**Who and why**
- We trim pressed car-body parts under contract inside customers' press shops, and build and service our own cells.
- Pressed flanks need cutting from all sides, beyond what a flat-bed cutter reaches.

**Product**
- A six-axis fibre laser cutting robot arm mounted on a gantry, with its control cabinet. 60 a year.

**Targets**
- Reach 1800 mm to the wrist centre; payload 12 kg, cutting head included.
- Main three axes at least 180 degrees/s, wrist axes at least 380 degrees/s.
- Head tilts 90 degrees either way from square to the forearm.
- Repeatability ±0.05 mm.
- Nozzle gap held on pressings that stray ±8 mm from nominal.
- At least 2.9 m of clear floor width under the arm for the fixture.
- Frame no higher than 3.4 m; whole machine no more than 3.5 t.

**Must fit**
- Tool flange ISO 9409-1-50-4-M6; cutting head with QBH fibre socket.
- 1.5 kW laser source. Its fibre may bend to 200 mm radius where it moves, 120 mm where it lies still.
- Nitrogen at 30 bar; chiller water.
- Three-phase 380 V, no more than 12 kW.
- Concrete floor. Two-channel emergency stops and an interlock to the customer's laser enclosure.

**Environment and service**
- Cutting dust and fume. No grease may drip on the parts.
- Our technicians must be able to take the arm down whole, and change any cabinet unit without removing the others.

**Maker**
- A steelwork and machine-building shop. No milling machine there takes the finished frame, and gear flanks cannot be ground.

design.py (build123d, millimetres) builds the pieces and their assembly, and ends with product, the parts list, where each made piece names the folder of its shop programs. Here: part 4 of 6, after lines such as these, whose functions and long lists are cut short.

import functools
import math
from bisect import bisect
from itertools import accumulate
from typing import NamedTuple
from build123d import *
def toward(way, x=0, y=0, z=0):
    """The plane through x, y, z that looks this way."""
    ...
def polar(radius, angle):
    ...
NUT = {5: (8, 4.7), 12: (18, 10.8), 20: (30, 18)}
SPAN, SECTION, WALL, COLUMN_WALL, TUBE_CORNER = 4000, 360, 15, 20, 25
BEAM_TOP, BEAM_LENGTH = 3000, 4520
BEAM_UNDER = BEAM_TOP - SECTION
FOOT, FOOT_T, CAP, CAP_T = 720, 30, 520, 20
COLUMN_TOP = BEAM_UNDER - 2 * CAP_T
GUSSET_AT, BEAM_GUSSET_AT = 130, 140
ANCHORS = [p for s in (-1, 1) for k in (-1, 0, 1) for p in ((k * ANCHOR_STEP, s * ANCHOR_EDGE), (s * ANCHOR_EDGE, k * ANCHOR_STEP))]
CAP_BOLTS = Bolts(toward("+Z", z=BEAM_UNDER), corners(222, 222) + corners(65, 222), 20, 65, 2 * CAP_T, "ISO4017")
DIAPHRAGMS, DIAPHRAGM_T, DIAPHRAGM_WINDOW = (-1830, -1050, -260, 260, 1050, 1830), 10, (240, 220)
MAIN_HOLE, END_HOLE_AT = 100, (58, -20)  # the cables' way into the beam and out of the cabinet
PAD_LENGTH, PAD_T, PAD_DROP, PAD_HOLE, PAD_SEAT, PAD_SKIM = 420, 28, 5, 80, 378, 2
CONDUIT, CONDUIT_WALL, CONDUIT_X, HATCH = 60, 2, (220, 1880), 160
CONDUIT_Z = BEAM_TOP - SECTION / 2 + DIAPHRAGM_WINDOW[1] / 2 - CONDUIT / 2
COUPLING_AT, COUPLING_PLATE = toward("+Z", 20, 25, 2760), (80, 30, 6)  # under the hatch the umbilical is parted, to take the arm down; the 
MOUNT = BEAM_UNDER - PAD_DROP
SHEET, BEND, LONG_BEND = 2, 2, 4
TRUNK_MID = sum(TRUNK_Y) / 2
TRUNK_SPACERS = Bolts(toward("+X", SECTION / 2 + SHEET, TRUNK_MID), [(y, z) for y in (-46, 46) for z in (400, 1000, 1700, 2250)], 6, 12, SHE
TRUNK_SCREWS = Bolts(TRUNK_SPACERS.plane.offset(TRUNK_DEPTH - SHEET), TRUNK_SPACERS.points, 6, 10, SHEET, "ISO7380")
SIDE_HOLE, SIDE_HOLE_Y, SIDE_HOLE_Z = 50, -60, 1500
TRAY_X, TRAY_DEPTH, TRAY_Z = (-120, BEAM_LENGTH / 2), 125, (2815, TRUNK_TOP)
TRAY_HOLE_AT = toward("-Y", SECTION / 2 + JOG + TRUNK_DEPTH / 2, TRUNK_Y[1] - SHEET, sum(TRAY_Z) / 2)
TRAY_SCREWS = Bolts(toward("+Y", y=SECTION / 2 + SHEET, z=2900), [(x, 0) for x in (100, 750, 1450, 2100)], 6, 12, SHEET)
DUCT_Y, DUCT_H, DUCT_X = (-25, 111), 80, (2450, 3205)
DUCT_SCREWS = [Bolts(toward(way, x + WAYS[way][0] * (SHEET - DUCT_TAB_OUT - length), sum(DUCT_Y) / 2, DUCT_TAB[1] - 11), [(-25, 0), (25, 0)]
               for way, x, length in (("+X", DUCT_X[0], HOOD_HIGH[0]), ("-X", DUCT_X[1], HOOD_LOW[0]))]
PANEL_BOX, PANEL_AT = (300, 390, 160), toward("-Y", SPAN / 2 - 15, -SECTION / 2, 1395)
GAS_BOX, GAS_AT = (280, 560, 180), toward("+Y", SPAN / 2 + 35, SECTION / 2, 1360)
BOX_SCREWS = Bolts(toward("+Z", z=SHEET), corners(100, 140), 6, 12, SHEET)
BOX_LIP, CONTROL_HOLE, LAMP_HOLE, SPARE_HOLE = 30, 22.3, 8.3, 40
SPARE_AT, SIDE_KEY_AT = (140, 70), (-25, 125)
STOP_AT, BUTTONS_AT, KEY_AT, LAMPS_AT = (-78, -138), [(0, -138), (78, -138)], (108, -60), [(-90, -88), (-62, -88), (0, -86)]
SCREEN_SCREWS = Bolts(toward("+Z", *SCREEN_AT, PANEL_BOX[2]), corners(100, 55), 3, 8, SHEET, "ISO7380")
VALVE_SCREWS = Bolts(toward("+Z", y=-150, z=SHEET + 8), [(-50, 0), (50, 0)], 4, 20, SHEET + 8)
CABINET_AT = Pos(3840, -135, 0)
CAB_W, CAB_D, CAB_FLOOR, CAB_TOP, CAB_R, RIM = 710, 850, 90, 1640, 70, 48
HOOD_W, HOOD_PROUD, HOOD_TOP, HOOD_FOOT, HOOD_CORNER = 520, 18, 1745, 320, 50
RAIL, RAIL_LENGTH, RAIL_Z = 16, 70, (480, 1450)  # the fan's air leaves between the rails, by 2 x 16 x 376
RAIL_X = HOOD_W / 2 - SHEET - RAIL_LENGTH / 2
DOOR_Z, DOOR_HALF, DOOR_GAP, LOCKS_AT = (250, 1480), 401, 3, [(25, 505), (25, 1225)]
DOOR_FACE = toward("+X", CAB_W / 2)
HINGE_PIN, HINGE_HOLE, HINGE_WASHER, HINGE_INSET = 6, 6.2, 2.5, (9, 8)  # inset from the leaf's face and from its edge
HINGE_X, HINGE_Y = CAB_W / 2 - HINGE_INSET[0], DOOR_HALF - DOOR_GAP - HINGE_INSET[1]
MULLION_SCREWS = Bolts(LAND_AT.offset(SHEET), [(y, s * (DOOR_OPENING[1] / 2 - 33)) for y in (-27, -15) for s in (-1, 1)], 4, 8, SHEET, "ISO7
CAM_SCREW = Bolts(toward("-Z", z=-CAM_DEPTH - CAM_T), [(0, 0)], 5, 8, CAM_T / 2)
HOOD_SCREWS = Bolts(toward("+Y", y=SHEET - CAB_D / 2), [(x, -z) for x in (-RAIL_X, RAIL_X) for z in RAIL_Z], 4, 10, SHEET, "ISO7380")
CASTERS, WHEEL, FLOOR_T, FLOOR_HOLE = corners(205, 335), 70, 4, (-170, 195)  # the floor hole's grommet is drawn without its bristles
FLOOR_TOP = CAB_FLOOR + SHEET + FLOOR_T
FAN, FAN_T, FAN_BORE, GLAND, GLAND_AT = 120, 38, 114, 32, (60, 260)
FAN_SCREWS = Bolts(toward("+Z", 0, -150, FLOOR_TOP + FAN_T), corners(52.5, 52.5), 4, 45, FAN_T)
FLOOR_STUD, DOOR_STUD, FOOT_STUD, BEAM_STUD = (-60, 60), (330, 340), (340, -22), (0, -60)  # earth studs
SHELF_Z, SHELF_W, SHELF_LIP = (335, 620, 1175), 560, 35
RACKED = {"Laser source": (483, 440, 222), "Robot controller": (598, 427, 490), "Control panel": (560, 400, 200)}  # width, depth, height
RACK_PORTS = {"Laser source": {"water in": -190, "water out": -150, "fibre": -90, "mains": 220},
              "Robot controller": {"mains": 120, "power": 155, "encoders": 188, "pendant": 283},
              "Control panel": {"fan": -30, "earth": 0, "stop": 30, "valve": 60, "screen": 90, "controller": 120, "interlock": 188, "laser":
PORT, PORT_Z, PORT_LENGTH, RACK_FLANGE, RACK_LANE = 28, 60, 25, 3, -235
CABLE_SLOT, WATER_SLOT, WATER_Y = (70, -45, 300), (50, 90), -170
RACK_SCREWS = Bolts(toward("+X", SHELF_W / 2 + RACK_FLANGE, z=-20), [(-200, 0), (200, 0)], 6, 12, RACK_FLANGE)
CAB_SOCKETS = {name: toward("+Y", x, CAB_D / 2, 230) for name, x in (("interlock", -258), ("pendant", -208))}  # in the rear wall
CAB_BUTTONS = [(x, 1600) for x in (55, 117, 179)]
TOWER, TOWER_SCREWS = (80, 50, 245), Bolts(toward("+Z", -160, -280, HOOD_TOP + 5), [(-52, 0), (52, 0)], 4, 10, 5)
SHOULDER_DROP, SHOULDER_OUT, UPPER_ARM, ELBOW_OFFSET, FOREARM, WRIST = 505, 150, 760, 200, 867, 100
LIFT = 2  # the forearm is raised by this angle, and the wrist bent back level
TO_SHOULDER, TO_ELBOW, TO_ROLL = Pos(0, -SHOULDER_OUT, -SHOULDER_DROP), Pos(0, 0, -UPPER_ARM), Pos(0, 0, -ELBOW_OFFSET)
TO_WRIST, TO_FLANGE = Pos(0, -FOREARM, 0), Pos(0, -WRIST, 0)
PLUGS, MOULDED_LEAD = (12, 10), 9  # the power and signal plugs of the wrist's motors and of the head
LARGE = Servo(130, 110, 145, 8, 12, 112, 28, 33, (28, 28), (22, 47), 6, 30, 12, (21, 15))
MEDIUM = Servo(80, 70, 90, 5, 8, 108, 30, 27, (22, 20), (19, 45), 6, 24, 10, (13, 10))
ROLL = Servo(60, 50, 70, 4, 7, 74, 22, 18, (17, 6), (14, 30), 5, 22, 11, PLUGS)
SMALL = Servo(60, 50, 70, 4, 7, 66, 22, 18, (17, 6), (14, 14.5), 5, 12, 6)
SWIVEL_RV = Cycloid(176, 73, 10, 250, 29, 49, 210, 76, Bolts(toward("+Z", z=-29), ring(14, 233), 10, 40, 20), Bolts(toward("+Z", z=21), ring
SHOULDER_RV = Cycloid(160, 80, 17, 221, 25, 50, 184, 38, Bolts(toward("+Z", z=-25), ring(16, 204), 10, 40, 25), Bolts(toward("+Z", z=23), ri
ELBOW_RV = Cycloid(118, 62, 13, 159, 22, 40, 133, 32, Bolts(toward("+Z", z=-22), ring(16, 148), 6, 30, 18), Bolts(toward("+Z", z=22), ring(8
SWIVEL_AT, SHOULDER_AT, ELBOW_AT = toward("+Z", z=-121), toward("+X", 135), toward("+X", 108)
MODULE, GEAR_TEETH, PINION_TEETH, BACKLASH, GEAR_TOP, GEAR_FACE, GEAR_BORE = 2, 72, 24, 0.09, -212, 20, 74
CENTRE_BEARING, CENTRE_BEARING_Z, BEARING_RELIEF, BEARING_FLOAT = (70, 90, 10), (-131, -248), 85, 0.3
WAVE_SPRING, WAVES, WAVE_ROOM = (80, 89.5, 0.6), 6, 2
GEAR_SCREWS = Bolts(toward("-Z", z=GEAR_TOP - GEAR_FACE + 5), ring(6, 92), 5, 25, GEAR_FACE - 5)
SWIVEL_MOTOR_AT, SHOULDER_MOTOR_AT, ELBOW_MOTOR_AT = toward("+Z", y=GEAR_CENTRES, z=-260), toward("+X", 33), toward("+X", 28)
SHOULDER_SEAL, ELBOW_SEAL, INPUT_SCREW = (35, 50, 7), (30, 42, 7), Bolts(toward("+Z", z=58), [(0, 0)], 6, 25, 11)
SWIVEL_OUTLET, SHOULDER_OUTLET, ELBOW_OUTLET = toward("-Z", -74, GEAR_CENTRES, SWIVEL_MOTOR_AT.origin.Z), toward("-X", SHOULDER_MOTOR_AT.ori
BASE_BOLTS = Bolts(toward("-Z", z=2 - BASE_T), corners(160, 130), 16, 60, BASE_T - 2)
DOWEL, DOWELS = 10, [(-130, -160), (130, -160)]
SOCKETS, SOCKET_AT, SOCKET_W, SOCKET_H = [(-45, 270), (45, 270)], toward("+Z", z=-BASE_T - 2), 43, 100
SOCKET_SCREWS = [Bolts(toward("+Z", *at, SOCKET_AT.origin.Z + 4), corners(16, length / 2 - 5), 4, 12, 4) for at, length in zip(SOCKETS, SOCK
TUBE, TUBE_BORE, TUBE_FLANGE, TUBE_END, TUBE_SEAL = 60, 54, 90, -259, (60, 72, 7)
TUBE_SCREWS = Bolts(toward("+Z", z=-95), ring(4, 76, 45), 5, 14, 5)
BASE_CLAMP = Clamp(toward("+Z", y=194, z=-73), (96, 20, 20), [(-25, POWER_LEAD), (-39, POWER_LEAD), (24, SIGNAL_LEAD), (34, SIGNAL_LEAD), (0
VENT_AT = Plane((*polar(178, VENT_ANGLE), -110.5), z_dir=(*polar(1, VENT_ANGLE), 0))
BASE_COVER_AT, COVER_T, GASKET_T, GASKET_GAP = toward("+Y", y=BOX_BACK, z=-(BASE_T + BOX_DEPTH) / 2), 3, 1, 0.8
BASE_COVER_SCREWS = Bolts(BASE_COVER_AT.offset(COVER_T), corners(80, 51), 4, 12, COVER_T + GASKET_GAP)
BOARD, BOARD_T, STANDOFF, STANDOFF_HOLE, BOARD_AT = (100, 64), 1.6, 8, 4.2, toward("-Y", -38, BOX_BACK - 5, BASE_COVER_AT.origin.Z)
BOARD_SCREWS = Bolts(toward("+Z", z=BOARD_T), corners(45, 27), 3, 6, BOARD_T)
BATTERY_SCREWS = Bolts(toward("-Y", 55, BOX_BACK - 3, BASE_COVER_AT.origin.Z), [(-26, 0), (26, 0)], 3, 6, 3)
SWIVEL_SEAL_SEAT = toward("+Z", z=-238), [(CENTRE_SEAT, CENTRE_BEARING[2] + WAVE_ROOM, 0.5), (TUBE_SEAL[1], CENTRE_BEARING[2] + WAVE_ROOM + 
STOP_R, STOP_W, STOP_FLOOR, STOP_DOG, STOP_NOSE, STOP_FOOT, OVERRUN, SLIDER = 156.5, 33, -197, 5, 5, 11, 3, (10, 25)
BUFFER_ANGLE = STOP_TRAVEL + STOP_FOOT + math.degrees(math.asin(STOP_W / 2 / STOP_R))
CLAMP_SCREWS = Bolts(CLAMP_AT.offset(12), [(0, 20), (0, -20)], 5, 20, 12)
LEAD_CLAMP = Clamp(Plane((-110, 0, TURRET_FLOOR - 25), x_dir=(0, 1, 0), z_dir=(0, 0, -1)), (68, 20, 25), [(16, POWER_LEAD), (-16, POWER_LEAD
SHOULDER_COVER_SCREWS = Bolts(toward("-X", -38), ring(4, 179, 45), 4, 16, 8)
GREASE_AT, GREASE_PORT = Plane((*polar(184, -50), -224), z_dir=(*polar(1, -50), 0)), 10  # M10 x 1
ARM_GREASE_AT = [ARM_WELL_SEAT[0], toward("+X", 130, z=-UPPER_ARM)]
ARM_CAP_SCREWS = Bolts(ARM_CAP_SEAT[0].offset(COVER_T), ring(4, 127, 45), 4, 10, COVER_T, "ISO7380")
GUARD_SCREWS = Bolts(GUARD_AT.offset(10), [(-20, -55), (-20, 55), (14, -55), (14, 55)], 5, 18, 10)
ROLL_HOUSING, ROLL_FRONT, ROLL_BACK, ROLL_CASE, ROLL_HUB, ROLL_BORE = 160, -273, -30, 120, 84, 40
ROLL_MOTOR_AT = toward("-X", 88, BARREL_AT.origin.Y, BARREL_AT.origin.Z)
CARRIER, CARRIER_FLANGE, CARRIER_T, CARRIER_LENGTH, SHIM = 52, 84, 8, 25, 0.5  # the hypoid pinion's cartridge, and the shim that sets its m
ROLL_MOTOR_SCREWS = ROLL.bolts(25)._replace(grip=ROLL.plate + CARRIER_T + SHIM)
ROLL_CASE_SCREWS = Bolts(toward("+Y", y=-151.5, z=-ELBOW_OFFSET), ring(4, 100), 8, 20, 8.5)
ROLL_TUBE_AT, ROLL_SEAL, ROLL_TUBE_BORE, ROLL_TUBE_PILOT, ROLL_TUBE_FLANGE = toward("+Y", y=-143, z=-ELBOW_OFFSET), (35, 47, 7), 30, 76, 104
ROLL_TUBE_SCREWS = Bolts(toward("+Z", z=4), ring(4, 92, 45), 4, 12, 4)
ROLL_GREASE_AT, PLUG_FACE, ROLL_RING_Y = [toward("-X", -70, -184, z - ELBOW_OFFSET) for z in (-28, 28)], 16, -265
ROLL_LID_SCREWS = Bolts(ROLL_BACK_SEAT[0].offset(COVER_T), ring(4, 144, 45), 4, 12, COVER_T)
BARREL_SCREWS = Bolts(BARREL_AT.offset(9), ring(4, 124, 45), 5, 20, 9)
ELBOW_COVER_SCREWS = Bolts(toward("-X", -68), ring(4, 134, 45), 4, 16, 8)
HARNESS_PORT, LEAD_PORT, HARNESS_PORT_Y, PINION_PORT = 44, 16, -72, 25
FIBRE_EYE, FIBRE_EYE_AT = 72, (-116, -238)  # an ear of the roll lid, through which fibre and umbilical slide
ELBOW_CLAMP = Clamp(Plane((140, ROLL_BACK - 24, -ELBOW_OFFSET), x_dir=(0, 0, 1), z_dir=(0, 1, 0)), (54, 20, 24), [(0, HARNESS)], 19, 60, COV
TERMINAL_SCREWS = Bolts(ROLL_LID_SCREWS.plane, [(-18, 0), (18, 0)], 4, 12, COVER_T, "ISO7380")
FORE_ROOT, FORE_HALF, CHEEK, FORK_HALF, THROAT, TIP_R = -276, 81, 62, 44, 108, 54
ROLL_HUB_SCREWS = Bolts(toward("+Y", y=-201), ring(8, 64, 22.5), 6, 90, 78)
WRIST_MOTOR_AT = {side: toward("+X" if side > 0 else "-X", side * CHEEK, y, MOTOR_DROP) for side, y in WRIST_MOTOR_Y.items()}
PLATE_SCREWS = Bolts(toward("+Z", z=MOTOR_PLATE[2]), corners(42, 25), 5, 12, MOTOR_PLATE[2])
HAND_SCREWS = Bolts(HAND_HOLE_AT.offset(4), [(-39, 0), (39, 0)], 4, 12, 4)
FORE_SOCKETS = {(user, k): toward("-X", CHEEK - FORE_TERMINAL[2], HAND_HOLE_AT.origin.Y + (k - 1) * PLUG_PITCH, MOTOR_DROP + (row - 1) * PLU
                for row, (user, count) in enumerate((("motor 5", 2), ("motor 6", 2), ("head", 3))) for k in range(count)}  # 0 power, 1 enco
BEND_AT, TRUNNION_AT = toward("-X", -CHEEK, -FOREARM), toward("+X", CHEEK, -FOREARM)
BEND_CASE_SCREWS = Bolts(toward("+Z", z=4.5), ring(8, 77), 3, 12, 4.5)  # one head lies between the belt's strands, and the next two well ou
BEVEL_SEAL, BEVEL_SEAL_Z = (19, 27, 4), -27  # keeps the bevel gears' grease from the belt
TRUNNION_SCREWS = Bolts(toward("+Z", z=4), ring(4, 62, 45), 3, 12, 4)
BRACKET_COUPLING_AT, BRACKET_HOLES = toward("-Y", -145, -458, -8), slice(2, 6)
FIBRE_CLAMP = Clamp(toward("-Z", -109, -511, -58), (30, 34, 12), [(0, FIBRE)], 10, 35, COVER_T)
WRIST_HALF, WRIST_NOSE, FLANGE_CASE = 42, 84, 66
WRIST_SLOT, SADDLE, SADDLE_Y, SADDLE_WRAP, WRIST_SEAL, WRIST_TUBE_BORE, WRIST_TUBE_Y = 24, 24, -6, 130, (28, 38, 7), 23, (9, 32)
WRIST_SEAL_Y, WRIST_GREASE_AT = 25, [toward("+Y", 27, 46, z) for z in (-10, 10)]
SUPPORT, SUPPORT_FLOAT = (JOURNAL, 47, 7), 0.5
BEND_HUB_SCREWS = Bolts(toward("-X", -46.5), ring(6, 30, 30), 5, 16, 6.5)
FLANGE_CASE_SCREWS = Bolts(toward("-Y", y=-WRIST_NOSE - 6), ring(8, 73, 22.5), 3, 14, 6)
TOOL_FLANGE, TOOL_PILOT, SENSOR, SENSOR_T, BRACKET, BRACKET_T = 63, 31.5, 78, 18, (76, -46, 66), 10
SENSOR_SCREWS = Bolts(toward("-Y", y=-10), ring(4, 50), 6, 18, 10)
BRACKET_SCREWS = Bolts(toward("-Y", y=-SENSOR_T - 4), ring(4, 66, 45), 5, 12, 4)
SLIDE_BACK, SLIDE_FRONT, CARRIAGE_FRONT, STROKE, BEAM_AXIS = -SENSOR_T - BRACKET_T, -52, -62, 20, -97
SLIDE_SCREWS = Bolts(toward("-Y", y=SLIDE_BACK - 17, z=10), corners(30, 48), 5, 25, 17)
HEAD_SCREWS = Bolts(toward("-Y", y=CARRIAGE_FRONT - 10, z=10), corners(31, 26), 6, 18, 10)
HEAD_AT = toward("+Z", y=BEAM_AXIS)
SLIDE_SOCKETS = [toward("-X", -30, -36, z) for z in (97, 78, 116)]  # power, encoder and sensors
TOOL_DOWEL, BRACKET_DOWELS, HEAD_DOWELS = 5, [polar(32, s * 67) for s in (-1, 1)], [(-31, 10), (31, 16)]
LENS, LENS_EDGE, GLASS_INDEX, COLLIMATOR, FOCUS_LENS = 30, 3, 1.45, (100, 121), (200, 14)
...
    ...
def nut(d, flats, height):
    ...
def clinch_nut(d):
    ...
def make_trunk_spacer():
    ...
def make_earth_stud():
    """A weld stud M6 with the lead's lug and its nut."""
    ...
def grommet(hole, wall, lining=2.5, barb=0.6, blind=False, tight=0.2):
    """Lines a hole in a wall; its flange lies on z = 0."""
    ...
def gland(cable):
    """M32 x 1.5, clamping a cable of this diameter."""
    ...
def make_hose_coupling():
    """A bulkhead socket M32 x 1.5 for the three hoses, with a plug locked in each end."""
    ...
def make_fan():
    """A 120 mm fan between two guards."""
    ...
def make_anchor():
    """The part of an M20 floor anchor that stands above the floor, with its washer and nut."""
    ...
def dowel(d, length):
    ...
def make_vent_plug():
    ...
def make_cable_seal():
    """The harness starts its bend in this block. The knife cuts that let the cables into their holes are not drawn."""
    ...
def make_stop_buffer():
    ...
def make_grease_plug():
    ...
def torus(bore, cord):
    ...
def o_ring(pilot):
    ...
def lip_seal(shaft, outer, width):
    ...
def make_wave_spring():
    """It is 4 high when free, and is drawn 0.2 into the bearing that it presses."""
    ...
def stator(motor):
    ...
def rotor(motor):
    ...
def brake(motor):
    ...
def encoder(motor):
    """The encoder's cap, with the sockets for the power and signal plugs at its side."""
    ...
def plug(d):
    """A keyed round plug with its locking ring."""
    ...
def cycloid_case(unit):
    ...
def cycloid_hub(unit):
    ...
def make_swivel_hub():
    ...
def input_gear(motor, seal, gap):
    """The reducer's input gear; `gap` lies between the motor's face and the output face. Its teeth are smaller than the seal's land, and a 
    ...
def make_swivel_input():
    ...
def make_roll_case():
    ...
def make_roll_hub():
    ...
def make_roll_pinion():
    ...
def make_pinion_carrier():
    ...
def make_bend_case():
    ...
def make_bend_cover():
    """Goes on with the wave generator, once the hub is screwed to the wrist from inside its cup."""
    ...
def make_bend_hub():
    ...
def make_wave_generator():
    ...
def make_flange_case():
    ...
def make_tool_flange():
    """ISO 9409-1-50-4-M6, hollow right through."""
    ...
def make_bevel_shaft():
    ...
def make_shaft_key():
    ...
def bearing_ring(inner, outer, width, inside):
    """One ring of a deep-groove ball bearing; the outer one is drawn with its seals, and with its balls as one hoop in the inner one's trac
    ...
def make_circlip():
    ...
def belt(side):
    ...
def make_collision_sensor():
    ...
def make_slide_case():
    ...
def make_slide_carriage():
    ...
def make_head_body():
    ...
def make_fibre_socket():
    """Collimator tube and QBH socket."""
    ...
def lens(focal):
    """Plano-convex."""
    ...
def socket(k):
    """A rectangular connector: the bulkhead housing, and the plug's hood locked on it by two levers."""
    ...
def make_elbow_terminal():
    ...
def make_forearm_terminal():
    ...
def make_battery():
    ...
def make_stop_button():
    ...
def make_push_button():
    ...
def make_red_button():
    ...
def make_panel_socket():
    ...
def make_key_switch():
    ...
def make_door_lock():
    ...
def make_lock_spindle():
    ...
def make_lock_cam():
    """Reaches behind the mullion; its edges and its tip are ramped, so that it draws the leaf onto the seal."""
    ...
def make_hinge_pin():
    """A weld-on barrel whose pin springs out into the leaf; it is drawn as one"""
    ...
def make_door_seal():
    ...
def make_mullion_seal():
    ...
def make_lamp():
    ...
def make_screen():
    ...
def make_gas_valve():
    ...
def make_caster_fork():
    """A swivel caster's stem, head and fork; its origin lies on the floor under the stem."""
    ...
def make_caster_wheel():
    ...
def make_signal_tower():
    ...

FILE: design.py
def racked(name):
    """Its front plate hangs over the shelf's lip, and has vents and two handles."""
    (width, depth, height), front = RACKED[name], toward("+X", SHELF_W / 2)
    with BuildPart() as unit:
        extrude(oblong(Plane.XY, depth, width, 6, (SHELF_W - depth) / 2), height)
        extrude(oblong(front, width, height + SHELF_LIP - 3, 3, 0, (height - SHELF_LIP + 3) / 2), RACK_FLANGE)
        for k in range(-3, 3):
            extrude(oblong(front, 15, height - 60, 0, 30 * k + 15, height / 2), RACK_FLANGE, mode=Mode.SUBTRACT)
        for s in (-1, 1):
            extrude(oblong(toward("+Y", SHELF_W / 2 + 11, s * (width / 2 - 25), height / 2), 18, 120, 0), 5, both=True)
            extrude(oblong(toward("+Y", SHELF_W / 2 + 9, s * (width / 2 - 25), height / 2), 12, 100, 0), 5, both=True, mode=Mode.SUBTRACT)
        for y in RACK_PORTS[name].values():
            rod(toward("-X", SHELF_W / 2 - depth, y, PORT_Z), PORT, 0, PORT_LENGTH)
        clear(RACK_SCREWS)
    return unit.part


# ---------------------------------------------------------------- Where everything sits
HERE = Location()
LINK = {"frame": HERE, "base": Pos(0, 0, MOUNT), "turret": Pos(0, 0, MOUNT)}
LINK["upper arm"] = LINK["turret"] * TO_SHOULDER
LINK["elbow"] = LINK["upper arm"] * TO_ELBOW * Rot(-LIFT, 0, 0)
LINK["forearm"] = LINK["elbow"] * TO_ROLL
LINK["wrist"] = LINK["forearm"] * TO_WRIST * Rot(LIFT, 0, 0)
LINK["flange"] = LINK["head"] = LINK["wrist"] * TO_FLANGE
LINK["cabinet"], LINK["panel"], LINK["gas box"], LINK["column"] = CABINET_AT, PANEL_AT.location, GAS_AT.location, Pos(SPAN / 2, 0, 0)
STILL = ("frame", "base", "cabinet", "panel", "gas box", "column")
COLUMNS, BOTH_WAYS = [Pos(s * SPAN / 2, 0, 0) for s in (-1, 1)], [HERE, Rot(0, 0, 180)]
LOCK_DOORS, CABINET_DOORS = ["lock door 1", "lock door 2"], ["cabinet door 1", "cabinet door 2"]
LINK |= {door: CABINET_AT * way for doors in (LOCK_DOORS, CABINET_DOORS) for door, way in zip(doors, BOTH_WAYS)}
COPIES = {}  # piece: [(copy, body, place)]
STANDARD = {}  # screw: its standard and size


def on(link, piece, shape, *places, body=None):
    """Copies of a piece on a link; a body of its own is named for what turns inside that link."""
    known = COPIES.setdefault(piece, [])
    places = [LINK[link] * place for place in places or [HERE]]
    for place in places:
        known.append((f"{piece}-{len(known) + 1}", body or ("frame" if link in STILL else link), place))
    return [place * shape for place in places]


def screws(link, piece, bolts, *places, body=None):
    STANDARD[piece] = bolts
    return on(link, piece, screw(bolts.kind, bolts.d, bolts.length), *(place * at for place in places or [HERE] for at in bolts.places()), body=body)


def spots(plane, points):
    return [plane.location * Pos(u, v, 0) for u, v in points]


def jaws(link, piece, shape, clamp):
    return on(link, piece, shape, clamp.plane.location, clamp.plane.location * Rot(180, 0, 0))


def jaw_nuts(link, clamp):
    return on(link, "Jaw nut", nut(5, *NUT[5]), *(at * Rot(180, 0, 0) for at in clamp.bolts.places(clamp.bolts.grip)))


def clinch_nuts(link, *sets, piece="Clinch nut"):
    """A nut behind the sheet for each screw of these sets."""
    return on(link, piece, clinch_nut(sets[0].d), *(at * Rot(180, 0, 0) for bolts in sets for at in bolts.places(bolts.grip + SHEET)))


def gusset_places(z, up, offset, turns):
    return [column * Rot(0, 0, turn) * Pos(SECTION / 2, s * offset, z) * Rot(90 * up, 0, 0) for column in COLUMNS for turn in turns for s in (-1, 1)]


def belt_place(side):
    axis = BEND_AT if side < 0 else TRUNNION_AT
    return Plane(axis.origin, x_dir=WRIST_MOTOR_AT[side].origin - axis.origin, z_dir=axis.z_dir).location


SWIVEL_ROTOR_AT = SWIVEL_MOTOR_AT.location * Rot(0, 0, 180 / PINION_TEETH)
BEND_MOTOR, FLANGE_MOTOR = WRIST_MOTOR_AT[-1].location, WRIST_MOTOR_AT[1].location
PULLEYS = {"bend rotor": BEND_MOTOR, "bend input": BEND_AT.location, "flange rotor": FLANGE_MOTOR, "flange input": TRUNNION_AT.location}
MOTORS = {"Large": (LARGE, [("turret", SWIVEL_MOTOR_AT.location * Rot(0, 0, 180)), ("turret", TO_SHOULDER * SHOULDER_MOTOR_AT.location)]), "Elbow": (MEDIUM, [("elbow", ELBOW_MOTOR_AT.location)]),
          "Roll": (ROLL, [("elbow", ROLL_MOTOR_AT.location)]), "Wrist": (SMALL, [("forearm", BEND_MOTOR), ("forearm", FLANGE_MOTOR)])}
PANEL_FACE, PANEL_SIDE = Plane.XY.offset(PANEL_BOX[2]), toward("+X", PANEL_BOX[0] / 2)
HOOD_FACE = toward("-Y", y=-CAB_D / 2 - HOOD_PROUD)
PANEL_CONTROLS = spots(PANEL_FACE, [STOP_AT, *BUTTONS_AT, KEY_AT]) + spots(PANEL_SIDE, [SIDE_KEY_AT])
LOCKS = spots(DOOR_FACE, LOCKS_AT)
CAMS = {f"cam {k}": (door, at) for k, (door, at) in enumerate(((door, at) for door in LOCK_DOORS for at in LOCKS), 1)}
HINGES = [way * toward(up, HINGE_X, s * HINGE_Y, z).location for way in BOTH_WAYS for s in (1, -1) for up, z in zip(("+Z", "-Z"), DOOR_Z)]
BEHIND = Pos(0, 0, -SHEET) * Rot(180, 0, 0)
SHAFT_BEARINGS = [TRUNNION_AT.location * Pos(0, 0, z) for z in (-25, -6)]
SUPPORT_BEARING = toward("+X", WRIST_HALF - SUPPORT[2]).location
SHELVES = [Pos(0, 0, z) for z in SHELF_Z]
DOOR_STUDS = {door: toward("-X", CAB_W / 2 - SHEET, s * DOOR_STUD[0], DOOR_STUD[1]).location for pair in zip(LOCK_DOORS, CABINET_DOORS) for door, s in zip(pair, (1, -1))}
CONDUIT_ENDS = [toward(way, x, 0, CONDUIT_Z).location for way, x in zip(("-X", "+X"), CONDUIT_X)]
COLUMN_HOLES = [toward("+X", (SPAN + SECTION) / 2 + SHEET, TRUNK_MID, SIDE_HOLE_Z).location, PANEL_AT.offset(SHEET).location, GAS_AT.offset(SHEET).location]


def motor_parts(size, part, shape):
    motor, seats = MOTORS[size]
    return on(seats[0][0], f"{size} motor {part}", shape(motor), *(place for _, place in seats))


def motor_plugs(size, k, piece):
    motor, seats = MOTORS[size]
    return on(seats[0][0], piece, plug(motor.plugs[k]), *(place * motor.socket(k).location for _, place in seats))


def fore_plugs(power):
    return [face.location for (_, k), face in FORE_SOCKETS.items() if (k == 0) == power]


def on_cams(piece, shape, place=HERE):
    return [c for cam, (door, at) in CAMS.items() for c in on(door, piece, shape, at * place, body=cam)]


def without(bolts, others):
    return bolts._replace(points=[p for p in bolts.points if p not in others.points])


if __name__ == "__main__":
    assembly = Compound(children=[
        *on("frame", "Foot plate", make_foot_plate(), *COLUMNS),  # Foot plate
        *on("frame", "Left column", make_left_column(), COLUMNS[0]),  # Left column
        *on("frame", "Right column", make_right_column(), COLUMNS[1]),  # Right column
        *on("frame", "Foot gusset", make_foot_gusset(), *gusset_places(FOOT_T, 1, GUSSET_AT, (0, 90, 180, 270))),  # Foot gusset
        *on("frame", "Cap plate", make_cap_plate(), *(c * Pos(0, 0, z) for z in (COLUMN_TOP, COLUMN_TOP + CAP_T) for c in COLUMNS)),  # Cap plate
        *on("frame", "Cap gusset", make_cap_gusset(), *gusset_places(COLUMN_TOP, -1, GUSSET_AT, (0, 90, 180, 270))),  # Cap gusset
        *on("frame", "Beam gusset", make_beam_gusset(), *gusset_places(BEAM_UNDER, 1, BEAM_GUSSET_AT, (90, 270))),  # Beam gusset
        *on("frame", "Anchor", make_anchor(), *(c * at for c in COLUMNS for at in spots(Plane.XY, ANCHORS))),  # Anchor
        *on("frame", "Front web", make_front_web(), Pos(0, -SECTION / 2, 0)),  # Front web
        *on("frame", "Rear web", make_rear_web(), Pos(0, SECTION / 2 - WALL, 0)),  # Rear web
        *on("frame", "Beam top", make_beam_top(), Pos(0, 0, BEAM_TOP - WALL / 2)),  # Beam top
        *on("frame", "Beam bottom", make_beam_bottom(), *(Pos(s * (BEAM_LENGTH + PAD_LENGTH) / 4, 0, BEAM_UNDER + WALL / 2) for s in (-1, 1))),  # Beam bottom
        *on("frame", "Diaphragm", make_diaphragm(), *(toward("+X", x, 0, BEAM_TOP - SECTION / 2).location for x in DIAPHRAGMS)),  # Diaphragm
        *on("frame", "Left end plate", make_left_end_plate(), toward("+X", (DIAPHRAGM_T - BEAM_LENGTH) / 2, 0, BEAM_TOP - SECTION / 2).location),  # Left end plate
        *on("frame", "Right end plate", make_right_end_plate(), toward("+X", (BEAM_LENGTH - DIAPHRAGM_T) / 2, 0, BEAM_TOP - SECTION / 2).location),  # Right end plate
        *on("base", "Arm pad", make_arm_pad()),  # Arm pad
        *on("frame", "Conduit", make_conduit(), Pos(0, 0, CONDUIT_Z)),  # Conduit
        *on("frame", "Conduit grommet", grommet(CONDUIT - 2 * CONDUIT_WALL, 10, barb=0), *CONDUIT_ENDS),  # Conduit grommet
        *on("frame", "Coupling plate", make_coupling_plate()),  # Coupling plate
        *on("frame", "Hose coupling", make_hose_coupling(), COUPLING_AT.location),  # Hose coupling
        *on("frame", "Gland nut", nut(GLAND, 36, 5), COUPLING_AT.offset(-COUPLING_PLATE[2] - 5).location),  # Gland nut
        *on("base", "Pad grommet", grommet(PAD_HOLE, PAD_T - 4, barb=0), Pos(0, 0, PAD_T)),  # Pad grommet
        *on("frame", "Hatch grommet", grommet(HATCH, WALL, blind=True), Pos(0, 0, BEAM_TOP)),  # Hatch grommet
        *screws("frame", "Beam bolt", CAP_BOLTS, *COLUMNS),  # Beam bolt
        *on("frame", "Beam nut", nut(20, *NUT[20]), *(c * at * Rot(180, 0, 0) for c in COLUMNS for at in CAP_BOLTS.places(CAP_BOLTS.grip))),  # Beam nut
        *on("column", "Trunk", make_trunk()),  # Trunk
        *on("column", "Trunk face", make_trunk_face()),  # Trunk face
        *on("column", "Trunk spacer", make_trunk_spacer(), *TRUNK_SPACERS.places()),  # Trunk spacer
        *on("column", "Trunk cover", make_trunk_cover()),  # Trunk cover
        *screws("column", "Trunk screw", TRUNK_SCREWS),  # Trunk screw
        *clinch_nuts("frame", DUCT_SCREWS[0]),  # Clinch nut
        *(c for link, size in (("panel", PANEL_BOX), ("gas box", GAS_BOX)) for c in clinch_nuts(link, lid_screws(size, "+Y"), lid_screws(size, "-Y"))),  # Clinch nut
        *clinch_nuts("cabinet", TOWER_SCREWS, shell_screws(), *(MULLION_SCREWS.moved(way) for way in BOTH_WAYS)),  # Clinch nut
        *on("column", "Earth stud", make_earth_stud(), Pos(*FOOT_STUD, FOOT_T), Pos(*BEAM_STUD, BEAM_UNDER + WALL)),  # Earth stud
        *on("cabinet", "Earth stud", make_earth_stud(), Pos(*FLOOR_STUD, FLOOR_TOP)),  # Earth stud
        *(c for door, at in DOOR_STUDS.items() for c in on(door, "Earth stud", make_earth_stud(), at)),  # Earth stud
        *on("frame", "Column grommet", grommet(SIDE_HOLE, COLUMN_WALL + SHEET), *COLUMN_HOLES),  # Column grommet
        *on("frame", "Sheet grommet", grommet(SIDE_HOLE, SHEET), LINK["column"] * TRAY_HOLE_AT.location, *spots(Plane.XY.offset(TRAY_Z[0] + SHEET), SOCKETS)),  # Sheet grommet
        *on("frame", "Beam grommet", grommet(MAIN_HOLE, DIAPHRAGM_T), toward("-X", BEAM_LENGTH / 2 - DIAPHRAGM_T, END_HOLE_AT[0], BEAM_TOP - SECTION / 2 + END_HOLE_AT[1]).location),  # Beam grommet
        *on("cabinet", "Floor grommet", grommet(MAIN_HOLE, SHEET + FLOOR_T, barb=1, tight=1), Pos(*FLOOR_HOLE, FLOOR_TOP)),  # Floor grommet

        *on("cabinet", "Water grommet", grommet(SIDE_HOLE, SHEET + FLOOR_T, barb=1, tight=1), Pos(RACK_LANE, WATER_Y, FLOOR_TOP)),  # Water grommet
        *on("panel", "Blind grommet", grommet(SPARE_HOLE, SHEET, blind=True), *spots(PANEL_SIDE, [SPARE_AT])),  # Blind grommet
        *on("frame", "Beam tray", make_beam_tray()),  # Beam tray
        *on("frame", "Tray corner", make_tray_corner()),  # Tray corner
        *screws("frame", "Tray screw", TRAY_SCREWS),  # Tray screw
        *on("frame", "Floor duct", make_floor_duct()),  # Floor duct
        *on("frame", "Column duct box", make_column_duct_box(), Pos(DUCT_X[0], sum(DUCT_Y) / 2, 0)),  # Column duct box
        *on("frame", "Cabinet duct box", make_cabinet_duct_box(), Pos(DUCT_X[1], sum(DUCT_Y) / 2, 0) * Rot(0, 0, 180)),  # Cabinet duct box
        *screws("frame", "Duct screw", DUCT_SCREWS[0], HERE, DUCT_SCREWS[1].plane.location * DUCT_SCREWS[0].plane.location.inverse()),  # Duct screw
        *on("panel", "Panel back", make_panel_back()),  # Panel back
        *screws("frame", "Box screw", BOX_SCREWS, LINK["panel"], LINK["gas box"]),  # Box screw
        *on("panel", "Panel lid", make_panel_lid()),  # Panel lid
        *screws("panel", "Box lid screw", lid_screws(PANEL_BOX, "+Y"), *BOTH_WAYS),  # Box lid screw
        *on("panel", "Screen", make_screen()),  # Screen
        *screws("panel", "Screen screw", SCREEN_SCREWS),  # Screen screw
        *on("panel", "Stop button", make_stop_button(), PANEL_CONTROLS[0]),  # Stop button
        *on("panel", "Push button", make_push_button(), *PANEL_CONTROLS[1:3]),  # Push button
        *on("panel", "Key switch", make_key_switch(), *PANEL_CONTROLS[3:]),  # Key switch
        *on("panel", "Control nut", nut(22, 27, 4), *(at * BEHIND for at in PANEL_CONTROLS)),  # Control nut
        *on("panel", "Lamp", make_lamp(), *spots(PANEL_FACE, LAMPS_AT)),  # Lamp
        *on("panel", "Lamp nut", nut(8, 11, 3), *(at * BEHIND for at in spots(PANEL_FACE, LAMPS_AT))),  # Lamp nut
        *on("gas box", "Gas back", make_gas_back()),  # Gas back
        *on("gas box", "Gas valve", make_gas_valve()),  # Gas valve
        *screws("gas box", "Valve screw", VALVE_SCREWS),  # Valve screw
        *on("gas box", "Gas lid", make_gas_lid()),  # Gas lid
        *screws("gas box", "Box lid screw", lid_screws(GAS_BOX, "+Y"), *BOTH_WAYS),  # Box lid screw
        *on("cabinet", "Cabinet shell", make_cabinet_shell()),  # Cabinet shell
        *on("cabinet", "Cabinet floor", make_cabinet_floor(), Pos(0, 0, CAB_FLOOR + SHEET)),  # Cabinet floor
        *on("cabinet", "Cabinet rim", make_cabinet_rim(), *(way * Pos(0, SHEET - CAB_D / 2, 0) for way in BOTH_WAYS)),  # Cabinet rim
        *on("cabinet", "Cabinet cap", make_cabinet_cap(), *(Pos(s * (CAB_W - RIM) / 2, 0, 0) for s in (-1, 1))),  # Cabinet cap
        *on("cabinet", "Cabinet body", make_cabinet_body()),  # Cabinet body
        *on("cabinet", "Shelf", make_shelf(), *SHELVES),  # Shelf
        *clinch_nuts("cabinet", *(RACK_SCREWS.moved(shelf) for shelf in SHELVES), piece="Rack nut"),  # Rack nut
        *on("cabinet", "Cabinet hood", make_cabinet_hood()),  # Cabinet hood
        *on("cabinet", "Hood cheek", make_hood_cheek(), *(Pos(s * (HOOD_W - SHEET) / 2, 0, 0) for s in (-1, 1))),  # Hood cheek
        *on("cabinet", "Hood rail", make_hood_rail(), *(way * Pos(s * RAIL_X, -(CAB_D + RAIL) / 2, z) for way in BOTH_WAYS for s in (-1, 1) for z in RAIL_Z)),  # Hood rail
        *screws("cabinet", "Hood screw", HOOD_SCREWS, *BOTH_WAYS),  # Hood screw
        *on("cabinet", "Push button", make_push_button(), *spots(HOOD_FACE, CAB_BUTTONS[:2])),  # Push button
        *on("cabinet", "Red button", make_red_button(), *spots(HOOD_FACE, CAB_BUTTONS[2:])),  # Red button
        *on("cabinet", "Control nut", nut(22, 27, 4), *(at * BEHIND for at in spots(HOOD_FACE, CAB_BUTTONS))),  # Control nut
        *(c for door, at in CAMS.values() for c in on(door, "Control nut", nut(22, 27, 4), at * BEHIND)),  # Control nut
        *on("cabinet", "Interlock socket", make_panel_socket(), CAB_SOCKETS["interlock"].location),  # Interlock socket
        *on("cabinet", "Pendant socket", make_panel_socket(), CAB_SOCKETS["pendant"].location),  # Pendant socket
        *on("cabinet", "Control nut", nut(22, 27, 4), *(face.location * BEHIND for face in CAB_SOCKETS.values())),  # Control nut
        *on("cabinet", "Signal tower", make_signal_tower()),  # Signal tower
        *screws("cabinet", "Tower screw", TOWER_SCREWS),  # Tower screw
        *on("cabinet", "Door frame", make_door_frame(), *BOTH_WAYS),  # Door frame
        *on("cabinet", "Door seal", make_door_seal(), *BOTH_WAYS),  # Door seal
        *on("cabinet", "Mullion", make_mullion(), *BOTH_WAYS),  # Mullion
        *on("cabinet", "Mullion seal", make_mullion_seal(), *BOTH_WAYS),  # Mullion seal
        *screws("cabinet", "Mullion screw", MULLION_SCREWS, *BOTH_WAYS),  # Mullion screw
        *on("cabinet", "Hinge pin", make_hinge_pin(), *(at * Pos(0, 0, -SHEET) for at in HINGES)),  # Hinge pin
        *on("cabinet", "Hinge washer", sleeve(12, HINGE_PIN + 0.4, 0, HINGE_WASHER), *HINGES),  # Hinge washer
        *(c for door in LOCK_DOORS for c in on(door, "Lock door", make_lock_door())),  # Lock door
        *(c for door in CABINET_DOORS for c in on(door, "Cabinet door", make_cabinet_door())),  # Cabinet door
        *(c for door in LOCK_DOORS for c in on(door, "Door lock", make_door_lock(), *LOCKS)),  # Door lock
        *on_cams("Lock spindle", make_lock_spindle()),  # Lock spindle
        *on_cams("Lock cam", make_lock_cam()),  # Lock cam
        *(c for cam, (door, at) in CAMS.items() for c in screws(door, "Cam screw", CAM_SCREW, at, body=cam)),  # Cam screw
        *on("cabinet", "Fan", make_fan()),  # Fan
        *screws("cabinet", "Fan screw", FAN_SCREWS),  # Fan screw
        *on("cabinet", "Mains gland", gland(18), Pos(*GLAND_AT, FLOOR_TOP)),  # Mains gland
        *on("cabinet", "Gland nut", nut(GLAND, 36, 5), Pos(*GLAND_AT, CAB_FLOOR - 5)),  # Gland nut
        *on("cabinet", "Caster fork", make_caster_fork(), *spots(Plane.XY, CASTERS)),  # Caster fork
        *on("cabinet", "Caster wheel", make_caster_wheel(), *spots(Plane.XY, CASTERS)),  # Caster wheel
        *on("cabinet", "Caster nut", nut(12, *NUT[12]), *spots(Plane.XY.offset(FLOOR_TOP), CASTERS)),  # Caster nut
        *on("cabinet", "Laser source", racked("Laser source"), SHELVES[0]),  # Laser source
        *on("cabinet", "Robot controller", racked("Robot controller"), SHELVES[1]),  # Robot controller
        *on("cabinet", "Control panel", racked("Control panel"), SHELVES[2]),  # Control panel
        *screws("cabinet", "Rack screw", RACK_SCREWS, *SHELVES),  # Rack screw
        *on("base", "Base", make_base()),  # Base
        *on("base", "Dowel", dowel(DOWEL, 40), *spots(Plane.XY.offset(-22), DOWELS)),  # Dowel
        *screws("base", "Base bolt", BASE_BOLTS),  # Base bolt
        *on("base", "Cable seal", make_cable_seal()),  # Cable seal
        *jaws("base", "Base jaw", make_base_jaw(), BASE_CLAMP),  # Base jaw
        *screws("base", "Jaw screw", BASE_CLAMP.bolts),  # Jaw screw
        *jaw_nuts("base", BASE_CLAMP),  # Jaw nut
        *on("base", "Base socket", socket(0)),  # Base socket
        *on("base", "Encoder socket", socket(1)),  # Encoder socket
        *(c for bolts in SOCKET_SCREWS for c in screws("base", "Socket screw", bolts)),  # Socket screw
        *on("base", "Vent plug", make_vent_plug(), VENT_AT.location),  # Vent plug
        *on("base", "Base gasket", make_base_gasket()),  # Base gasket
        *on("base", "Base cover", make_base_cover()),  # Base cover
        *screws("base", "Base cover screw", BASE_COVER_SCREWS),  # Base cover screw
        *on("base", "Standoff", sleeve(STANDOFF_HOLE, 3, 0, STANDOFF), *spots(BOARD_AT.offset(-STANDOFF), BOARD_SCREWS.points)),  # Standoff
        *on("base", "Battery board", make_battery_board(), BOARD_AT.location),  # Battery board
        *screws("base", "Board screw", BOARD_SCREWS, BOARD_AT.location),  # Board screw
        *on("base", "Battery", make_battery()),  # Battery
        *screws("base", "Battery screw", BATTERY_SCREWS),  # Battery screw
        *on("base", "Cable tube", make_cable_tube()),  # Cable tube
        *screws("base", "Tube screw", TUBE_SCREWS),  # Tube screw
        *on("base", "Swivel hub", make_swivel_hub(), SWIVEL_AT.location),  # Swivel hub
        *screws("base", "Swivel hub bolt", SWIVEL_RV.hub_bolts, SWIVEL_AT.location),  # Swivel hub bolt
        *on("turret", "Turret", make_turret()),  # Turret
        *on("turret", "Swivel case", cycloid_case(SWIVEL_RV), SWIVEL_AT.location),  # Swivel case
        *on("turret", "Swivel O-ring", o_ring(SWIVEL_RV.pilot), SWIVEL_AT.offset(SWIVEL_RV.groove).location),  # Swivel O-ring
        *screws("turret", "Swivel case bolt", SWIVEL_RV.case_bolts, SWIVEL_AT.location),  # Swivel case bolt
        *on("turret", "Tube seal", lip_seal(*TUBE_SEAL), SWIVEL_SEAL_SEAT[0].offset(-SWIVEL_SEAL_SEAT[1][1][1]).location),  # Tube seal
        *on("turret", "Grease plug", make_grease_plug(), GREASE_AT.location, SWIVEL_OUTLET.location, TO_SHOULDER * SHOULDER_OUTLET.location),  # Grease plug
        *on("turret", "Motor O-ring", torus(104, 2.5), SWIVEL_MOTOR_AT.offset(4).location),  # Motor O-ring
        *on("turret", "Swivel input", make_swivel_input(), body="swivel input"),  # Swivel input
        *(c for link, z in zip(("base", "turret"), CENTRE_BEARING_Z) for c in on(link, "Centre outer ring", bearing_ring(*CENTRE_BEARING, False), Pos(0, 0, z))),  # Centre outer ring
        *on("turret", "Centre inner ring", bearing_ring(*CENTRE_BEARING, True), *(Pos(0, 0, z) for z in CENTRE_BEARING_Z), body="swivel input"),  # Centre inner ring
        *on("turret", "Wave spring", make_wave_spring(), Pos(0, 0, CENTRE_BEARING_Z[1] - WAVE_ROOM)),  # Wave spring
        *on("turret", "Stop slider", make_stop_slider(), body="stop slider"),  # Stop slider
        *on("turret", "Stop buffer", make_stop_buffer(), *(Pos(*polar(STOP_R, 270 + s * BUFFER_ANGLE), STOP_FLOOR) for s in (-1, 1))),  # Stop buffer
        *on("turret", "Harness clamp", make_harness_clamp()),  # Harness clamp
        *screws("turret", "Clamp screw", CLAMP_SCREWS),  # Clamp screw
        *jaws("turret", "Lead jaw", make_lead_jaw(), LEAD_CLAMP),  # Lead jaw
        *screws("turret", "Jaw screw", LEAD_CLAMP.bolts),  # Jaw screw
        *on("turret", "Centre gear", make_centre_gear(), body="swivel input"),  # Centre gear
        *screws("turret", "Gear screw", GEAR_SCREWS, body="swivel input"),  # Gear screw
        *motor_parts("Large", "stator", stator),  # Large motor stator
        *motor_parts("Large", "brake", brake),  # Large motor brake
        *motor_parts("Large", "encoder", encoder),  # Large motor encoder
        *motor_plugs("Large", 0, "Large power plug"),  # Large power plug
        *motor_plugs("Large", 1, "Large encoder plug"),  # Large encoder plug
        *on("turret", "Large motor rotor", rotor(LARGE), SWIVEL_ROTOR_AT, body="swivel rotor"),  # Large motor rotor
        *on("turret", "Large motor rotor", rotor(LARGE), TO_SHOULDER * SHOULDER_MOTOR_AT.location, body="shoulder rotor"),  # Large motor rotor
        *screws("turret", "Large motor screw", LARGE.bolts(25), *(place for _, place in MOTORS["Large"][1])),  # Large motor screw
        *on("turret", "Swivel pinion", make_swivel_pinion(), SWIVEL_ROTOR_AT, body="swivel rotor"),  # Swivel pinion
        *on("turret", "Pinion washer", make_pinion_washer(), SWIVEL_ROTOR_AT, body="swivel rotor"),  # Pinion washer
        *screws("turret", "Pinion screw", PINION_SCREW, SWIVEL_ROTOR_AT, body="swivel rotor"),  # Pinion screw
        *on("turret", "Shoulder case", cycloid_case(SHOULDER_RV), TO_SHOULDER * SHOULDER_AT.location),  # Shoulder case
        *on("turret", "Shoulder O-ring", o_ring(SHOULDER_RV.pilot), TO_SHOULDER * SHOULDER_AT.offset(SHOULDER_RV.groove).location),  # Shoulder O-ring
        *screws("turret", "Shoulder case bolt", SHOULDER_RV.case_bolts, TO_SHOULDER * SHOULDER_AT.location),  # Shoulder case bolt
        *on("turret", "Shoulder input", input_gear(LARGE, SHOULDER_SEAL, SHOULDER_AT.origin.X - SHOULDER_MOTOR_AT.origin.X), TO_SHOULDER * SHOULDER_MOTOR_AT.location, body="shoulder rotor"),  # Shoulder input
        *screws("turret", "Input screw", INPUT_SCREW, TO_SHOULDER * SHOULDER_MOTOR_AT.location, body="shoulder rotor"),  # Input screw
        *on("turret", "Shoulder seal", lip_seal(*SHOULDER_SEAL), TO_SHOULDER * SHOULDER_MOTOR_AT.offset(5).location),  # Shoulder seal
        *on("turret", "Shoulder cover", make_shoulder_cover(), TO_SHOULDER),  # Shoulder cover
        *screws("turret", "Shoulder cover screw", SHOULDER_COVER_SCREWS, TO_SHOULDER),  # Shoulder cover screw
        *on("upper arm", "Upper arm", make_upper_arm()),  # Upper arm
        *on("upper arm", "Shoulder hub", cycloid_hub(SHOULDER_RV), SHOULDER_AT.location),  # Shoulder hub
        *screws("upper arm", "Shoulder hub bolt", SHOULDER_RV.hub_bolts, SHOULDER_AT.location),  # Shoulder hub bolt
        *on("upper arm", "Elbow hub", cycloid_hub(ELBOW_RV), TO_ELBOW * ELBOW_AT.location),  # Elbow hub
        *screws("upper arm", "Elbow hub bolt", ELBOW_RV.hub_bolts, TO_ELBOW * ELBOW_AT.location),  # Elbow hub bolt
        *on("upper arm", "Grease plug", make_grease_plug(), *(port.location for port in ARM_GREASE_AT)),  # Grease plug
        *on("upper arm", "Arm cap", make_arm_cap()),  # Arm cap
        *screws("upper arm", "Arm cap screw", ARM_CAP_SCREWS),  # Arm cap screw
        *on("upper arm", "Guard plate", make_guard_plate()),  # Guard plate
        *on("upper arm", "Harness guard", make_harness_guard()),  # Harness guard
        *screws("upper arm", "Guard screw", GUARD_SCREWS),  # Guard screw
        *on("elbow", "Elbow housing", make_elbow_housing()),  # Elbow housing
        *on("elbow", "Grease plug", make_grease_plug(), *(port.location for port in (ELBOW_OUTLET, *ROLL_GREASE_AT))),  # Grease plug
        *on("elbow", "Harness grommet", grommet(HARNESS_PORT, 14, 1.5, 0), toward("+X", ROLL_HOUSING / 2, HARNESS_PORT_Y, -ELBOW_OFFSET).location),  # Harness grommet
        *on("elbow", "Lead grommet", grommet(LEAD_PORT, 14, 3.5, 0), toward("-X", -ROLL_HOUSING / 2, HARNESS_PORT_Y, -ELBOW_OFFSET).location),  # Lead grommet
        *on("elbow", "Fibre grommet", grommet(SIDE_HOLE, COVER_T), toward("+Y", FIBRE_EYE_AT[0], ROLL_BACK + COVER_T, FIBRE_EYE_AT[1]).location),  # Fibre grommet
        *on("elbow", "Elbow case", cycloid_case(ELBOW_RV), ELBOW_AT.location),  # Elbow case
        *on("elbow", "Elbow O-ring", o_ring(ELBOW_RV.pilot), ELBOW_AT.offset(ELBOW_RV.groove).location),  # Elbow O-ring
        *screws("elbow", "Elbow case bolt", ELBOW_RV.case_bolts, ELBOW_AT.location),  # Elbow case bolt
        *on("elbow", "Elbow input", input_gear(MEDIUM, ELBOW_SEAL, ELBOW_AT.origin.X - ELBOW_MOTOR_AT.origin.X), ELBOW_MOTOR_AT.location, body="elbow rotor"),  # Elbow input
        *screws("elbow", "Input screw", INPUT_SCREW, ELBOW_MOTOR_AT.location, body="elbow rotor"),  # Input screw
        *on("elbow", "Elbow seal", lip_seal(*ELBOW_SEAL), ELBOW_MOTOR_AT.offset(5).location),  # Elbow seal
        *motor_parts("Elbow", "stator", stator),  # Elbow motor stator
        *motor_parts("Elbow", "brake", brake),  # Elbow motor brake
        *motor_parts("Elbow", "encoder", encoder),  # Elbow motor encoder
        *motor_plugs("Elbow", 0, "Elbow power plug"),  # Elbow power plug
        *motor_plugs("Elbow", 1, "Elbow encoder plug"),  # Elbow encoder plug
        *on("elbow", "Elbow motor rotor", rotor(MEDIUM), ELBOW_MOTOR_AT.location, body="elbow rotor"),  # Elbow motor rotor
        *screws("elbow", "Elbow motor screw", MEDIUM.bolts(20), ELBOW_MOTOR_AT.location),  # Elbow motor screw
        *on("elbow", "Elbow cover", make_elbow_cover()),  # Elbow cover
        *screws("elbow", "Elbow cover screw", ELBOW_COVER_SCREWS),  # Elbow cover screw
        *on("elbow", "Roll case", make_roll_case()),  # Roll case
        *screws("elbow", "Roll case screw", ROLL_CASE_SCREWS),  # Roll case screw
        *on("elbow", "Roll O-ring", o_ring(ROLL_CASE), ROLL_AXIS.offset(ROLL_RING_Y).location),  # Roll O-ring
        *on("elbow", "Roll tube", make_roll_tube(), ROLL_TUBE_AT.location),  # Roll tube
        *on("elbow", "Tube O-ring", torus(ROLL_TUBE_PILOT - 0.4, 2), ROLL_TUBE_AT.offset(-0.8).location),  # Tube O-ring
        *screws("elbow", "Roll tube screw", ROLL_TUBE_SCREWS, ROLL_TUBE_AT.location),  # Roll tube screw
        *motor_parts("Roll", "stator", stator),  # Roll motor stator
        *motor_parts("Roll", "brake", brake),  # Roll motor brake
        *motor_parts("Roll", "encoder", encoder),  # Roll motor encoder
        *motor_plugs("Roll", 0, "Wrist power plug"),  # Wrist power plug
        *motor_plugs("Roll", 1, "Signal plug"),  # Signal plug
        *on("elbow", "Roll motor rotor", rotor(ROLL), ROLL_MOTOR_AT.location, body="roll rotor"),  # Roll motor rotor
        *on("elbow", "Roll pinion", make_roll_pinion(), ROLL_MOTOR_AT.location, body="roll rotor"),  # Roll pinion
        *on("elbow", "Pinion carrier", make_pinion_carrier(), ROLL_MOTOR_AT.location),  # Pinion carrier
        *on("elbow", "Carrier O-ring", o_ring(CARRIER), ROLL_MOTOR_AT.offset(CARRIER_T + 7).location),  # Carrier O-ring
        *on("elbow", "Pinion shim", make_pinion_shim(), ROLL_MOTOR_AT.location),  # Pinion shim
        *screws("elbow", "Roll motor screw", ROLL_MOTOR_SCREWS, ROLL_MOTOR_AT.location),  # Roll motor screw
        *on("elbow", "Barrel lid", make_barrel_lid()),  # Barrel lid
        *screws("elbow", "Barrel screw", BARREL_SCREWS),  # Barrel screw
        *on("elbow", "Roll lid", make_roll_lid()),  # Roll lid
        *on("elbow", "Elbow terminal", make_elbow_terminal()),  # Elbow terminal
        *screws("elbow", "Terminal screw", TERMINAL_SCREWS),  # Terminal screw
        *screws("elbow", "Roll lid screw", ROLL_LID_SCREWS),  # Roll lid screw
        *jaws("elbow", "Elbow jaw", make_elbow_jaw(), ELBOW_CLAMP),  # Elbow jaw
        *screws("elbow", "Jaw screw", ELBOW_CLAMP.bolts),  # Jaw screw
        *jaw_nuts("elbow", ELBOW_CLAMP),  # Jaw nut
        *on("forearm", "Forearm", make_forearm()),  # Forearm
        *on("forearm", "Roll hub", make_roll_hub()),  # Roll hub
        *on("forearm", "Roll seal", lip_seal(*ROLL_SEAL), ROLL_HUB_SCREWS.plane.offset(-ROLL_SEAL[2]).location),  # Roll seal
        *on("forearm", "Throat grommet", grommet(ROLL_BORE, 8, 12), toward("-Y", y=THROAT - FOREARM).location),  # Throat grommet
        *screws("forearm", "Roll hub screw", ROLL_HUB_SCREWS),  # Roll hub screw
        *motor_parts("Wrist", "stator", stator),  # Wrist motor stator
        *motor_parts("Wrist", "brake", brake),  # Wrist motor brake
        *motor_parts("Wrist", "encoder", encoder),  # Wrist motor encoder
        *on("forearm", "Wrist motor rotor", rotor(SMALL), BEND_MOTOR, body="bend rotor"),  # Wrist motor rotor
        *on("forearm", "Wrist motor rotor", rotor(SMALL), FLANGE_MOTOR, body="flange rotor"),  # Wrist motor rotor
        *on("forearm", "Motor plate", make_motor_plate(), BEND_MOTOR, FLANGE_MOTOR),  # Motor plate
        *screws("forearm", "Wrist motor screw", SMALL.bolts(12), BEND_MOTOR, FLANGE_MOTOR),  # Wrist motor screw
        *screws("forearm", "Plate screw", PLATE_SCREWS, BEND_MOTOR, FLANGE_MOTOR),  # Plate screw
        *on("forearm", "Forearm terminal", make_forearm_terminal()),  # Forearm terminal
        *screws("forearm", "Hand hole screw", HAND_SCREWS),  # Hand hole screw
        *on("forearm", "Wrist power plug", plug(PLUGS[0]), *fore_plugs(True)),  # Wrist power plug
        *on("forearm", "Signal plug", plug(PLUGS[1]), *fore_plugs(False)),  # Signal plug
        *(c for shaft, at in PULLEYS.items() for c in on("forearm", "Pulley", make_pulley(), at, body=shaft)),  # Pulley
        *(c for shaft, at in PULLEYS.items() for c in on("forearm", "Pulley washer", make_pulley_washer(), at, body=shaft)),  # Pulley washer
        *(c for shaft, at in PULLEYS.items() for c in screws("forearm", "Pulley screw", PULLEY_SCREW, at, body=shaft)),  # Pulley screw
        *on("forearm", "Bend belt", belt(-1), belt_place(-1)),  # Bend belt
        *on("forearm", "Flange belt", belt(1), belt_place(1)),  # Flange belt
        *on("forearm", "Bend case", make_bend_case(), BEND_AT.location),  # Bend case
        *on("forearm", "Bend cover", make_bend_cover(), BEND_AT.location),  # Bend cover

        *screws("forearm", "Bend case screw", BEND_CASE_SCREWS, BEND_AT.location),  # Bend case screw
        *on("forearm", "Wave generator", make_wave_generator(), BEND_AT.location, body="bend input"),  # Wave generator
        *on("forearm", "Trunnion", make_trunnion(), TRUNNION_AT.location),  # Trunnion
        *on("forearm", "Trunnion shim", make_trunnion_shim(), TRUNNION_AT.location),  # Trunnion shim
        *on("forearm", "Bevel seal", lip_seal(*BEVEL_SEAL), TRUNNION_AT.offset(BEVEL_SEAL_Z).location * Rot(180, 0, 0)),  # Bevel seal
        *screws("forearm", "Trunnion screw", TRUNNION_SCREWS, TRUNNION_AT.location),  # Trunnion screw
        *on("forearm", "Support inner ring", bearing_ring(*SUPPORT, True), TO_WRIST * SUPPORT_BEARING),  # Support inner ring
        *on("forearm", "Shaft outer ring", bearing_ring(15, 28, 7, False), *SHAFT_BEARINGS),  # Shaft outer ring
        *on("forearm", "Shaft inner ring", bearing_ring(15, 28, 7, True), *SHAFT_BEARINGS, body="flange input"),  # Shaft inner ring
        *on("forearm", "Bearing spacer", make_bearing_spacer(), TRUNNION_AT.location),  # Bearing spacer
        *on("forearm", "Inner spacer", make_inner_spacer(), TRUNNION_AT.location, body="flange input"),  # Inner spacer
        *on("forearm", "Circlip", make_circlip(), TRUNNION_AT.location),  # Circlip
        *on("forearm", "Bevel shaft", make_bevel_shaft(), TRUNNION_AT.location, body="flange input"),  # Bevel shaft
        *on("forearm", "Shaft collar", make_shaft_collar(), TRUNNION_AT.location, body="flange input"),  # Shaft collar
        *on("forearm", "Shaft key", make_shaft_key(), TRUNNION_AT.location, body="flange input"),  # Shaft key
        *on("forearm", "Forearm gasket", make_forearm_gasket(), *(Pos(s * (FORE_HALF + GASKET_GAP / 2), 0, 0) for s in (-1, 1))),  # Forearm gasket
        *on("forearm", "Forearm cover", make_forearm_cover(), *(Pos(s * (FORE_HALF + GASKET_GAP + COVER_T / 2), 0, 0) for s in (-1, 1))),  # Forearm cover
        *(c for bolts in (without(cover_screws(-1), bracket_screws()), cover_screws(1)) for c in screws("forearm", "Forearm cover screw", bolts)),  # Forearm cover screw
        *on("forearm", "Fibre bracket", make_fibre_bracket()),  # Fibre bracket
        *screws("forearm", "Fibre bracket screw", bracket_screws()),  # Fibre bracket screw
        *on("forearm", "Hose coupling", make_hose_coupling(), BRACKET_COUPLING_AT.location),  # Hose coupling
        *on("forearm", "Gland nut", nut(GLAND, 36, 5), BRACKET_COUPLING_AT.offset(-COVER_T - 5).location),  # Gland nut
        *jaws("forearm", "Fibre jaw", make_fibre_jaw(), FIBRE_CLAMP),  # Fibre jaw
        *screws("forearm", "Fibre jaw screw", FIBRE_CLAMP.bolts),  # Fibre jaw screw
        *jaw_nuts("forearm", FIBRE_CLAMP),  # Jaw nut
        *on("wrist", "Wrist", make_wrist()),  # Wrist
        *on("wrist", "Wrist tube", make_wrist_tube(), toward("-Y").location),  # Wrist tube
        *on("wrist", "Grease plug", make_grease_plug(), *(port.location for port in WRIST_GREASE_AT)),  # Grease plug
        *on("wrist", "Bend hub", make_bend_hub()),  # Bend hub
        *screws("wrist", "Bend hub screw", BEND_HUB_SCREWS),  # Bend hub screw
        *on("wrist", "Support outer ring", bearing_ring(*SUPPORT, False), SUPPORT_BEARING),  # Support outer ring
        *on("wrist", "Flange case", make_flange_case()),  # Flange case
        *on("wrist", "Flange shim", make_flange_shim()),  # Flange shim
        *screws("wrist", "Flange case screw", FLANGE_CASE_SCREWS),  # Flange case screw
        *on("flange", "Tool flange", make_tool_flange()),  # Tool flange
        *on("flange", "Wrist seal", lip_seal(*WRIST_SEAL), toward("+Y", y=WRIST - WRIST_SEAL_Y).location),  # Wrist seal
        *on("flange", "Collision sensor", make_collision_sensor()),  # Collision sensor
        *screws("flange", "Sensor screw", SENSOR_SCREWS),  # Sensor screw
        *on("flange", "Head bracket", make_head_bracket()),  # Head bracket
        *on("flange", "Bracket dowel", dowel(TOOL_DOWEL, 20), *spots(toward("-Y", y=5 - SENSOR_T), BRACKET_DOWELS)),  # Bracket dowel
        *screws("flange", "Bracket screw", BRACKET_SCREWS),  # Bracket screw
        *on("flange", "Slide case", make_slide_case()),  # Slide case
        *screws("flange", "Slide screw", SLIDE_SCREWS),  # Slide screw
        *on("flange", "Wrist power plug", plug(PLUGS[0]), SLIDE_SOCKETS[0].location),  # Wrist power plug
        *on("flange", "Signal plug", plug(PLUGS[1]), *(face.location for face in SLIDE_SOCKETS[1:])),  # Signal plug
        *on("head", "Slide carriage", make_slide_carriage()),  # Slide carriage
        *on("head", "Head dowel", dowel(TOOL_DOWEL, 12), *spots(toward("-Y", y=CARRIAGE_FRONT + 6), HEAD_DOWELS)),  # Head dowel
        *on("head", "Head body", make_head_body()),  # Head body
        *screws("head", "Head screw", HEAD_SCREWS),  # Head screw
        *on("head", "Fibre socket", make_fibre_socket(), HEAD_AT.location),  # Fibre socket
        *on("head", "Lens", lens(COLLIMATOR[0]), HEAD_AT.offset(COLLIMATOR[1]).location * Rot(180, 0, 0)),  # Lens
        *on("head", "Focus lens", lens(FOCUS_LENS[0]), HEAD_AT.offset(FOCUS_LENS[1]).location),  # Focus lens
